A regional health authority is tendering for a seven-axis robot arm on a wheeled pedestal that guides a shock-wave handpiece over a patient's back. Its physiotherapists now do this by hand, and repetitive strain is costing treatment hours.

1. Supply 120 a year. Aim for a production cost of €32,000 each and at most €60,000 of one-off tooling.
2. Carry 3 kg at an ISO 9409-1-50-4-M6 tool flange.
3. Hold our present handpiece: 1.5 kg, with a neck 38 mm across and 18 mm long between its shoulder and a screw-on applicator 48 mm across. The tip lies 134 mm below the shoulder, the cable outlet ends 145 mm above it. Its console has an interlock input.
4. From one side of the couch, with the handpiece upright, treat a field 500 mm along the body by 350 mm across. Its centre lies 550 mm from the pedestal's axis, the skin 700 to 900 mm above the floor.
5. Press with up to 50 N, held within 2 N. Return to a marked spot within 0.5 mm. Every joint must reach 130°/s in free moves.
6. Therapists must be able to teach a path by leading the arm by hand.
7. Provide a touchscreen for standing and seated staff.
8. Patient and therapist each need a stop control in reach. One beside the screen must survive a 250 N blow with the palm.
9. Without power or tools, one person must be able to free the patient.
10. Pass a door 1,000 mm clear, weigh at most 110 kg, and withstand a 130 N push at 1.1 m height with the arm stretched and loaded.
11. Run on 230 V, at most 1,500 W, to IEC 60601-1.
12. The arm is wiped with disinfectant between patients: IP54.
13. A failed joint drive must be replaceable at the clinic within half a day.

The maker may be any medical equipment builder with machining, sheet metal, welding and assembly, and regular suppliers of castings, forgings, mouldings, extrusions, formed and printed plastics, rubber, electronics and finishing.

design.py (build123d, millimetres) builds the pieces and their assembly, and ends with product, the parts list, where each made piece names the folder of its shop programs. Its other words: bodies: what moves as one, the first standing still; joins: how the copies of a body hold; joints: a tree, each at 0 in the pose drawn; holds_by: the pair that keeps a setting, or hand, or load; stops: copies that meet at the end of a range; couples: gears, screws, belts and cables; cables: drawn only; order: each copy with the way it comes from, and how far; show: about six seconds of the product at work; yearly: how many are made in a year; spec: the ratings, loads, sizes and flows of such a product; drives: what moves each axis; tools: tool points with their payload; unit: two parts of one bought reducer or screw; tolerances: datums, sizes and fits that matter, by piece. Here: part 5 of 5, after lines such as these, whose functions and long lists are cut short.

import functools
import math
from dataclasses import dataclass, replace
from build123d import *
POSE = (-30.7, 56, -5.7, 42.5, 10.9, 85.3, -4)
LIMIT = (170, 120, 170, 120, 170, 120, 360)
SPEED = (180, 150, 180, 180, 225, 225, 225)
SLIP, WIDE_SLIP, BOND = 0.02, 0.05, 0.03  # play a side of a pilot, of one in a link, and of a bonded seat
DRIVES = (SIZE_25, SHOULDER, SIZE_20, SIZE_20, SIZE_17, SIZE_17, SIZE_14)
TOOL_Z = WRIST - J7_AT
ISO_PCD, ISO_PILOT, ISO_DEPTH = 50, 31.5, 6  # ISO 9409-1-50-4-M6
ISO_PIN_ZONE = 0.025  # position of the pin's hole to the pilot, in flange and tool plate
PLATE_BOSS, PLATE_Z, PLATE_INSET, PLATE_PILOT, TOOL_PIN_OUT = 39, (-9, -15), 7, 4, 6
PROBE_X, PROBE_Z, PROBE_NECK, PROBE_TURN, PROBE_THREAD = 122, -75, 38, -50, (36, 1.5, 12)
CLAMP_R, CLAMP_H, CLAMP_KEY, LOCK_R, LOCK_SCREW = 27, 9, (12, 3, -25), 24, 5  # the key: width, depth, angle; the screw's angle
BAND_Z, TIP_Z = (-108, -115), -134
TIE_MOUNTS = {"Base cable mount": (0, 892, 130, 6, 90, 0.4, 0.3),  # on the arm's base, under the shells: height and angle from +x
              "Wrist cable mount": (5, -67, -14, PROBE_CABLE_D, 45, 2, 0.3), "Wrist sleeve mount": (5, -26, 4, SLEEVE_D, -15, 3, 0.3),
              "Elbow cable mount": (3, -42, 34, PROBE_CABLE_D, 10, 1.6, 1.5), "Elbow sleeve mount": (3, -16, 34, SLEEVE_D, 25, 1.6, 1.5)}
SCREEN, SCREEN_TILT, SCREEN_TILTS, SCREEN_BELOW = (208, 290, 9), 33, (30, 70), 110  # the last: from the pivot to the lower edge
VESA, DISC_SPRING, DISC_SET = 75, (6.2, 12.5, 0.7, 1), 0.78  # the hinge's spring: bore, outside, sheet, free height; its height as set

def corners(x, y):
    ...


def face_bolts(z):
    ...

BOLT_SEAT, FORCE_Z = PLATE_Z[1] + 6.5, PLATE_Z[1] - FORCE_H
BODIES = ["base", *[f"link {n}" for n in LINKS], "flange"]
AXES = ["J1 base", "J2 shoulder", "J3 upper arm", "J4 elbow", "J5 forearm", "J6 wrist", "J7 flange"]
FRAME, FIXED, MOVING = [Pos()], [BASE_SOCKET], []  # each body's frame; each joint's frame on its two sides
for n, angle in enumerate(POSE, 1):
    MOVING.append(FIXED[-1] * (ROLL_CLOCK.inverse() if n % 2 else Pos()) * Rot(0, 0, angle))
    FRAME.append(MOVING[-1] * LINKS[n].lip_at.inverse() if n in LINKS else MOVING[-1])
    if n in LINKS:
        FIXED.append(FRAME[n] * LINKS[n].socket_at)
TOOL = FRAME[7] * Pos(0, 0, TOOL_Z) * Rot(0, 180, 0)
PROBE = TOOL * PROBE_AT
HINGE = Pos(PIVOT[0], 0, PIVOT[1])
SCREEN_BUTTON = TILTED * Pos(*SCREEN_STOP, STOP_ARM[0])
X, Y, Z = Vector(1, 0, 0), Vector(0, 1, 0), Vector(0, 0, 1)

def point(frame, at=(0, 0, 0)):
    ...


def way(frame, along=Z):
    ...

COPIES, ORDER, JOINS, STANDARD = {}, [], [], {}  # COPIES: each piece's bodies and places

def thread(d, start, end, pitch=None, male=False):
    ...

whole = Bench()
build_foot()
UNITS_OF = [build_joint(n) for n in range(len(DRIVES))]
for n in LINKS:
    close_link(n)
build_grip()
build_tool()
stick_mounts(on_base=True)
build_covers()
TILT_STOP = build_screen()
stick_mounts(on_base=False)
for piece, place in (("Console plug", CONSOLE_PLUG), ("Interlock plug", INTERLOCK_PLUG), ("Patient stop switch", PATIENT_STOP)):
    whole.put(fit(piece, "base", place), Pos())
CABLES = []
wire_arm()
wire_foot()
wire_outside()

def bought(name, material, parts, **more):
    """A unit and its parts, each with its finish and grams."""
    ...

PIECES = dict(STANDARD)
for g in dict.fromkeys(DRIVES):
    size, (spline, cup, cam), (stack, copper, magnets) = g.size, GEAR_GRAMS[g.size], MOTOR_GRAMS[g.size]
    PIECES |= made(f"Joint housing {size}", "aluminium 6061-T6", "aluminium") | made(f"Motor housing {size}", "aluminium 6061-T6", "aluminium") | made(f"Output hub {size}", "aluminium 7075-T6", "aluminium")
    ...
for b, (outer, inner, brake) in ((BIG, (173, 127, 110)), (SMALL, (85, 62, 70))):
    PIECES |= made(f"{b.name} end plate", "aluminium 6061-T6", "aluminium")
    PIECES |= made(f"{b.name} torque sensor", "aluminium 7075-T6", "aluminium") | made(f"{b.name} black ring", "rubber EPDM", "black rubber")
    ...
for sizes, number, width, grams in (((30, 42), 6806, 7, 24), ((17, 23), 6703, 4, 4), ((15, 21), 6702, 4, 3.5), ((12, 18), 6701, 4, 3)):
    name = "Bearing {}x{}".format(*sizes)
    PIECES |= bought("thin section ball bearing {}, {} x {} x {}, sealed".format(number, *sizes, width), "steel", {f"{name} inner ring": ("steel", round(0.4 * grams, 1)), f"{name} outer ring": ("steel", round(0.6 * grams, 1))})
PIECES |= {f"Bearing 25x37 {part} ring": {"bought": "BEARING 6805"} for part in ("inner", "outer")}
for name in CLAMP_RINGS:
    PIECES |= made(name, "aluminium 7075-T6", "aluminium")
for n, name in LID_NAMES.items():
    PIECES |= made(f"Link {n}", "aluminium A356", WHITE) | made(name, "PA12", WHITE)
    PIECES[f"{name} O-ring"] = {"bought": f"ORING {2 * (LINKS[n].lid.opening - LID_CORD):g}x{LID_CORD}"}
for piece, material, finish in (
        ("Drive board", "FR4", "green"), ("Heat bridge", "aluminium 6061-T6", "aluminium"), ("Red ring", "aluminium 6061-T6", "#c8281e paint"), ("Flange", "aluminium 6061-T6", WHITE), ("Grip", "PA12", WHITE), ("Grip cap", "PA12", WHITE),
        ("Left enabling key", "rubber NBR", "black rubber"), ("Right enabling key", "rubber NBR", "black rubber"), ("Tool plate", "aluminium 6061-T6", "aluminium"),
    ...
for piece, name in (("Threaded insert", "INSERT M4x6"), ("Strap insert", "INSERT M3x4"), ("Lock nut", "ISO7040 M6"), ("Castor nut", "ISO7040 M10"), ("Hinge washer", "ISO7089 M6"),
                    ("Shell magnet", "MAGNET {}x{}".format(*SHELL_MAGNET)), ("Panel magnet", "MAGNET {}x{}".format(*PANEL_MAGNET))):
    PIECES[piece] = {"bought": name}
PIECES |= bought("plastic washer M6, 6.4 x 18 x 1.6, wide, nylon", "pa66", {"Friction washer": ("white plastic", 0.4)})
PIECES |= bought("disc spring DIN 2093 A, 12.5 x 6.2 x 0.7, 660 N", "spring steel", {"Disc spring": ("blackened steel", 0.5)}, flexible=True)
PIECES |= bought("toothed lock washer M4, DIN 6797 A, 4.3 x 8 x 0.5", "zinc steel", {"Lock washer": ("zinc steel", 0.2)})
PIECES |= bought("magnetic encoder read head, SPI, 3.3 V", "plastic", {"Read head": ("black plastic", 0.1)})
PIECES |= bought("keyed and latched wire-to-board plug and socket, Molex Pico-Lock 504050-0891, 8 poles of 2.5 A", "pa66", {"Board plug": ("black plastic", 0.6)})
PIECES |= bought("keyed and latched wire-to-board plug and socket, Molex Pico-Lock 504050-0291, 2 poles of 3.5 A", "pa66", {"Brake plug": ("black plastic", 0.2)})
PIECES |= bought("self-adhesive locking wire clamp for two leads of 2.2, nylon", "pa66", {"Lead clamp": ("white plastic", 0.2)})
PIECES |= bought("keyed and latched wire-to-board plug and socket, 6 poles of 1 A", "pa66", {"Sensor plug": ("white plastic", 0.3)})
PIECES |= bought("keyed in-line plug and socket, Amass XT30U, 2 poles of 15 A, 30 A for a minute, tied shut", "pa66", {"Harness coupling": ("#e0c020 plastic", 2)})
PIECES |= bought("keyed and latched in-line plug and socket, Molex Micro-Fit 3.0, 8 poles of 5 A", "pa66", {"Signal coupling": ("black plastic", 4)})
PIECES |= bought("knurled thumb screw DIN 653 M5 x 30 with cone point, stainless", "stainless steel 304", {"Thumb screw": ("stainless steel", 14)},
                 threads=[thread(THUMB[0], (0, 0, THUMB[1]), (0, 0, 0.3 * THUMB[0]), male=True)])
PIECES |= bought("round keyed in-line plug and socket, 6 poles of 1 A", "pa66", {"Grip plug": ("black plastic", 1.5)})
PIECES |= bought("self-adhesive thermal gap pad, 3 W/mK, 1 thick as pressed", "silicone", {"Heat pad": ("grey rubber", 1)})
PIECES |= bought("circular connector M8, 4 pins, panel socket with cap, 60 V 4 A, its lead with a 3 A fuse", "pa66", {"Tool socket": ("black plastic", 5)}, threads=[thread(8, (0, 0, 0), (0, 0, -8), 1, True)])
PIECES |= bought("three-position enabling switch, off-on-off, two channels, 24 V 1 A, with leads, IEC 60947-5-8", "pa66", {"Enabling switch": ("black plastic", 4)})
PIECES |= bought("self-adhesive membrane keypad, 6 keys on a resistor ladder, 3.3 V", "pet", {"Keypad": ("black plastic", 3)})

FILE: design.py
PIECES |= bought("six-axis force sensor, 200 N, 10 N m, 24 V", "aluminium", {"Force sensor": ("aluminium", 120)}, threads=[thread(4, point(p), point(p, (0, 0, -8))) for p in face_bolts(FORCE_Z)])
PIECES |= bought("stereo depth camera, USB 3, 5 V", "aluminium", {"Depth camera": ("black plastic", 75)})
THREAD_Z = (0, 0, -2 * CLAMP_H), (0, 0, -2 * CLAMP_H - PROBE_THREAD[2])
PIECES |= bought("electromagnetic shock-wave handpiece with display and keys", "aluminium", {"Handpiece body": ("black plastic", 720), "Handpiece sleeve": ("#0c4a42 paint", 130), "Handpiece cap": ("#1c7d66 paint", 25),
                                                                                          "Handpiece display": ("black plastic", 10), "Handpiece gland": ("#b4b0aa plastic", 8)})
PIECES |= bought("screw-on shock-wave applicator with 20 mm transmitter", "steel", {"Applicator": ("black plastic", 600), "Applicator band": ("stainless steel", 7)})
PIECES["Handpiece body"]["threads"] = [thread(PROBE_THREAD[0], *THREAD_Z, PROBE_THREAD[1], True)]
PIECES["Applicator"]["threads"] = [thread(PROBE_THREAD[0], *THREAD_Z, PROBE_THREAD[1])]
PIECES |= bought("push-pull cable plug, 7 pins", "pa66", {"Console plug": ("#b4b0aa plastic", 30)})
PIECES |= bought("push-pull cable plug, 2 pins, for the console's interlock socket", "pa66", {"Interlock plug": ("#b4b0aa plastic", 30)})
PIECES |= bought("hand-held emergency stop switch on a cord, latching, 2 NC", "pa66", {"Patient stop switch": ("#e0c020 plastic", 60)})
for name in TIE_MOUNTS:
    PIECES |= bought(f"self-adhesive tie mount 25 x 25 with its cable tie, {name.lower()}", "pa66", {name: ("#efece0 plastic", 2)})
PIECES |= bought("screw-on tie mount for M3, 10 high, with its cable tie 3.6, nylon", "pa66", {"Sleeve anchor": ("#efece0 plastic", 1.5)})
PIECES |= bought("swivel castor 75 x 25, stem M10 x 25, brake, 60 kg", "zinc steel", {"Castor head": ("zinc steel", 63), "Castor fork": ("zinc steel", 156), "Castor wheel": ("grey plastic", 101)})
PIECES["Castor head"]["threads"] = [thread(10, (0, 0, 0), (0, 0, 25), male=True)]
for name, rating, grams in (("Drive supply", "medical power supply, IEC 60601-1, 2 x MOPP, 230 V to 48 V, 1200 W, 25 A, current-limited, with fan, remote on and touch-proof terminals", 1900),
                            ("Logic supply", "medical power supply, IEC 60601-1, 2 x MOPP, 230 V to 24 V, 150 W, 6.3 A, with touch-proof terminals", 550),
                            ("Backup battery", "DC UPS with LiFePO4 battery, charger, protection and thermistor, 24 V 1.5 Ah, outputs fused 3 A, which it shuts off 2 minutes after its input fails", 520),
                            ("Computer", "fanless industrial computer with terminated CAN FD and USB, 24 V 35 W", 1100),
                            ("Safety relay", "two-channel safety relay for stop category 1, with stop, enabling and release inputs, 24 V coil, 2 instant contacts 24 V 4 A, contacts 60 V 30 A and 2 x 24 V 4 A delayed 0.5 s", 450),
                            ("Rail fuse", "hydraulic-magnetic circuit breaker, 1 pole, 15 A, 80 V DC, medium delay (1 to 15 s at twice its rating)", 40),
                            ("Brake chopper", "shunt regulator with resistor, 54 V 100 W, 25 A for moments", 200)):
    PIECES |= bought(rating, "aluminium", {name: ("aluminium", grams)})
PIECES |= bought("medical IEC 60320 C14 inlet with two-pole switch and two fuses T8A, 250 V, snap-in", "pa6", {"Mains inlet": ("black plastic", 28)})
PIECES |= bought("cable gland M12 x 1.5, cable 3.5 to 7 mm, nylon", "pa6", {"Cable gland": ("grey plastic", 3), "Gland nut": ("grey plastic", 1)})
PIECES["Cable gland"]["threads"] = [thread(12, (0, 0, 0), (0, 0, -8), 1.5, True)]
PIECES["Gland nut"]["threads"] = [thread(12, (0, 0, 0), (0, 0, -4.5), 1.5)]
PIECES |= bought("ring terminal M4 for the earth wire", "copper", {"Earth tag": ("tin", 1)})
PIECES |= bought("emergency stop button 16 mm with 30 mm head, twist release, 2 NC", "pa6", {"Stop button body": ("#e0c020 plastic", 10), "Stop button head": ("red plastic", 6), "Stop button nut": ("grey plastic", 1.5)})
PIECES["Stop button body"]["threads"] = [thread(16, (0, 0, -0.5), (0, 0, -20), 1, True)]
PIECES["Stop button nut"]["threads"] = [thread(16, (0, 0, 0), (0, 0, -4), 1)]
PIECES |= bought("push button 12 mm, momentary, green, 24 V", "brass", {"Start button": ("black plastic", 8), "Start button cap": ("#5a8a30 plastic", 1)})
PIECES |= bought("push button 12 mm, momentary, blue, 2 NO, 24 V", "brass", {"Release button": ("black plastic", 8), "Release button cap": ("#2858b0 plastic", 1), "Release button nut": ("brass", 1)})
PIECES["Start button"]["threads"] = PIECES["Release button"]["threads"] = [thread(12, (0, 0, 0), (0, 0, -20), 1, True)]
PIECES["Release button nut"]["threads"] = [thread(12, (0, 0, 0), (0, 0, -2.5), 1)]
PIECES |= bought("13 inch touchscreen, VESA 75, 24 V 12 W", "aluminium", {"Touchscreen": ("black plastic", 780)}, threads=[thread(4, (x, y, 0), (x, y, 6)) for x, y in corners(VESA / 2, VESA / 2)])

MEMBERS = {body: [] for body in BODIES}
for piece, known in COPIES.items():
    for k, (body, _) in enumerate(known, 1):
        MEMBERS.setdefault(body, []).append(f"{piece}-{k}")
HINGES = [{"type": "hinge", "on": BODIES[n], "at": point(frame), "axis": way(frame)} for n, frame in enumerate(FIXED)]


def pose(*angles):
    return dict(zip(AXES, angles))


product = {
    "name": "Seven-axis shock-wave therapy robot",
    "yearly": 120,
    "pieces": PIECES,
    "bodies": MEMBERS,
    "joins": JOINS,
    # The ranges are the bare arm's; with the handpiece's two cables tied on, the controller keeps J5 and J7 within half a turn
    "joints": [*[{"name": name, **HINGES[n], "moves": BODIES[n + 1], "range": [-LIMIT[n] - POSE[n], LIMIT[n] - POSE[n]]} for n, name in enumerate(AXES)],
               *[{"name": f"{name} rotor", **HINGES[n], "moves": f"rotor {n + 1}"} for n, name in enumerate(AXES)],
               {"name": "screen tilt", "type": "hinge", "on": "base", "moves": "screen", "at": point(HINGE), "axis": [0, -1, 0], "range": [tilt - SCREEN_TILT for tilt in SCREEN_TILTS],
                "holds_by": ["Friction washer-1", "Stop ear-1"]}],
    "stops": [{"joint": "screen tilt", "at": tilt - SCREEN_TILT, "between": ["Stop ear-1", *TILT_STOP]} for tilt in SCREEN_TILTS],
    "couples": [{"follows": f"{name} rotor", "drive": name, "ratio": -DRIVES[n].ratio, "between": UNITS_OF[n]["gear"], "unit": True} for n, name in enumerate(AXES)],
    "drives": [{"joint": name, "by": UNITS_OF[n]["motor"], "rated": DRIVES[n].torque[0], "peak": DRIVES[n].torque[1], "speed": SPEED[n], "brake": True} for n, name in enumerate(AXES)],
    "tools": [{"on": "Flange-1", "at": point(TOOL), "payload_kg": 3}],
    # 230 V, 6.5 A: the inlet, fused and switched in both poles, feeds both supplies (black); its earth goes to their cases and to screws of its own in foot plate, rack and arm's base (green).
    # Motor rail, 48 V: drive supply, rail fuse, the safety relay's main contacts, then the red and black leads from board to board; the brake chopper hangs behind the contacts.
    #   The relay turns the supply on only once they have closed. The rail fuse, a delayed breaker of 15 A, guards leads and couplings, which are of one size up to J7.
    #   The controller keeps the sum of all joints under 15 A, and under the supply's 25 A for the second that a move takes to start.
    # Safe rail, 24 V, 2 A: battery, two more contacts of the relay, yellow lead. It alone feeds the brake coils and the gate drivers, and no motor can feed it back.
    # Logic rail, 24 V, 1 A: logic supply, battery, yellow lead. It feeds the boards' controllers.
    #   The battery also feeds relay and computer, and the computer the screen (black) and, through the braided sleeve, camera and force sensor.
    # Switching off, or a power cut: the arm stops on its brakes, the computer shuts down, and after 2 minutes the battery cuts all its outputs, having given 2.4 of its 36 Wh.
    #   J7's board writes each turn to its EEPROM as it is passed; without power the brake is shut, so the count stays true.
    # The violet lead carries CAN FD, terminated in the computer and by a bridge in the plug that leaves J7's board, and the earth core, which each board's post bonds to its link.
    # Each board drives its motor (orange; at J1 and J2 11 A, and up to 26 A for moments) and brake (blue, 0.25 A), reads its torque sensor (white) and carries both encoder heads.
    # That of J7 passes 48 V and CAN on to the tool socket, and reads the keypad (black), whose keys teach points.
    # Enabling: two channels run through both three-position switches (white) and down the yellow lead to the relay. The arm is led by the grip only while both are half pressed.
    # Stop, category 1: both channels run through the buttons on pedestal and screen and the patient's switch (yellow), and the computer can open them too. The relay at once opens
    #   the console's interlock (grey), which ends the shock waves, and tells the computer. The drives stop, take the force off the probe, and hold the arm until its brakes have shut.
    #   After 0.5 s the relay cuts motor rail and safe rail, whatever they do. Each coil is quenched at 40 V, so its brake shuts fast then too. The start button (grey) resets it.
    # Release: once the stop is unlatched, one press on the release button (grey) powers the arm for a minute, with the interlock still open. No brake opens before its motor
    #   bears the weight: the arm floats, and is led off the patient by the grip with one hand.
    #   Without any power the brakes stay shut, and four turns of the thumb screw let the handpiece lift out of its bracket, which stands 120 above the skin.
    # The handpiece is fed by its own console through the grey outer cable.
    "cables": CABLES,
    "order": ORDER,
    # In both pieces the pin's hole is reamed in the set-up that finishes the pilot and its face.
    "tolerances": {"Flange": {"datums": [[ISO_PCD / 2 + 10, 0, TOOL_Z], [ISO_PILOT / 2, 0, TOOL_Z - ISO_DEPTH / 2]],
                              "features": [{"at": [ISO_PCD / 2, 0, TOOL_Z - TOOL_PIN_OUT / 2], "size": "H7", "position": ISO_PIN_ZONE}]},
                   "Tool plate": {"datums": [[ISO_PCD / 2 + 10, 0, 0], [ISO_PILOT / 2 - SLIP, 0, PLATE_PILOT / 2]],
                                  "features": [{"at": [-ISO_PCD / 2, 0, -TOOL_PIN_OUT / 2], "position": ISO_PIN_ZONE}]}},
    "show": [{"move": {**pose(-1, 1, 0, -20, 0, 19, 0), "screen tilt": 24}, "seconds": 0.9}, {"move": pose(-12, -28, 20, 9, -11, 19, -40), "seconds": 1}, {"move": pose(0, 0, 0, 0, 0, 0, 0), "seconds": 0.9},
             {"move": pose(27, -6, -12, 15, 2, -11, 10), "seconds": 0.8}, {"move": pose(54, -4, -25, 14, 6, -9, 25), "seconds": 0.8}, {"move": pose(43, -35, -10, 68, 10, -47, 0), "seconds": 0.8},
             {"move": pose(-12, -27, 15, 56, 8, -33, -20), "seconds": 1}, {"move": {**pose(0, 0, 0, 0, 0, 0, 0), "screen tilt": 0}, "seconds": 0.8}],
    "spec": {"grams": 90000, "volts": 230, "watts": 1500,  # the arm's 22 kg, with the tool and the pedestal estimated
             "loads": [{"on": "Applicator-1", "newtons": 50, "way": way(PROBE), "at": point(PROBE, (0, 0, TIP_Z))},  # the firmest treatment
                       {"on": "Stop button body-2", "newtons": 250, "way": way(SCREEN_BUTTON, -Z), "at": point(SCREEN_BUTTON)}],  # a blow with the palm
             "mates": [["Flange-1", "PCD 50"], ["Touchscreen-1", "VESA 75"]]},
}
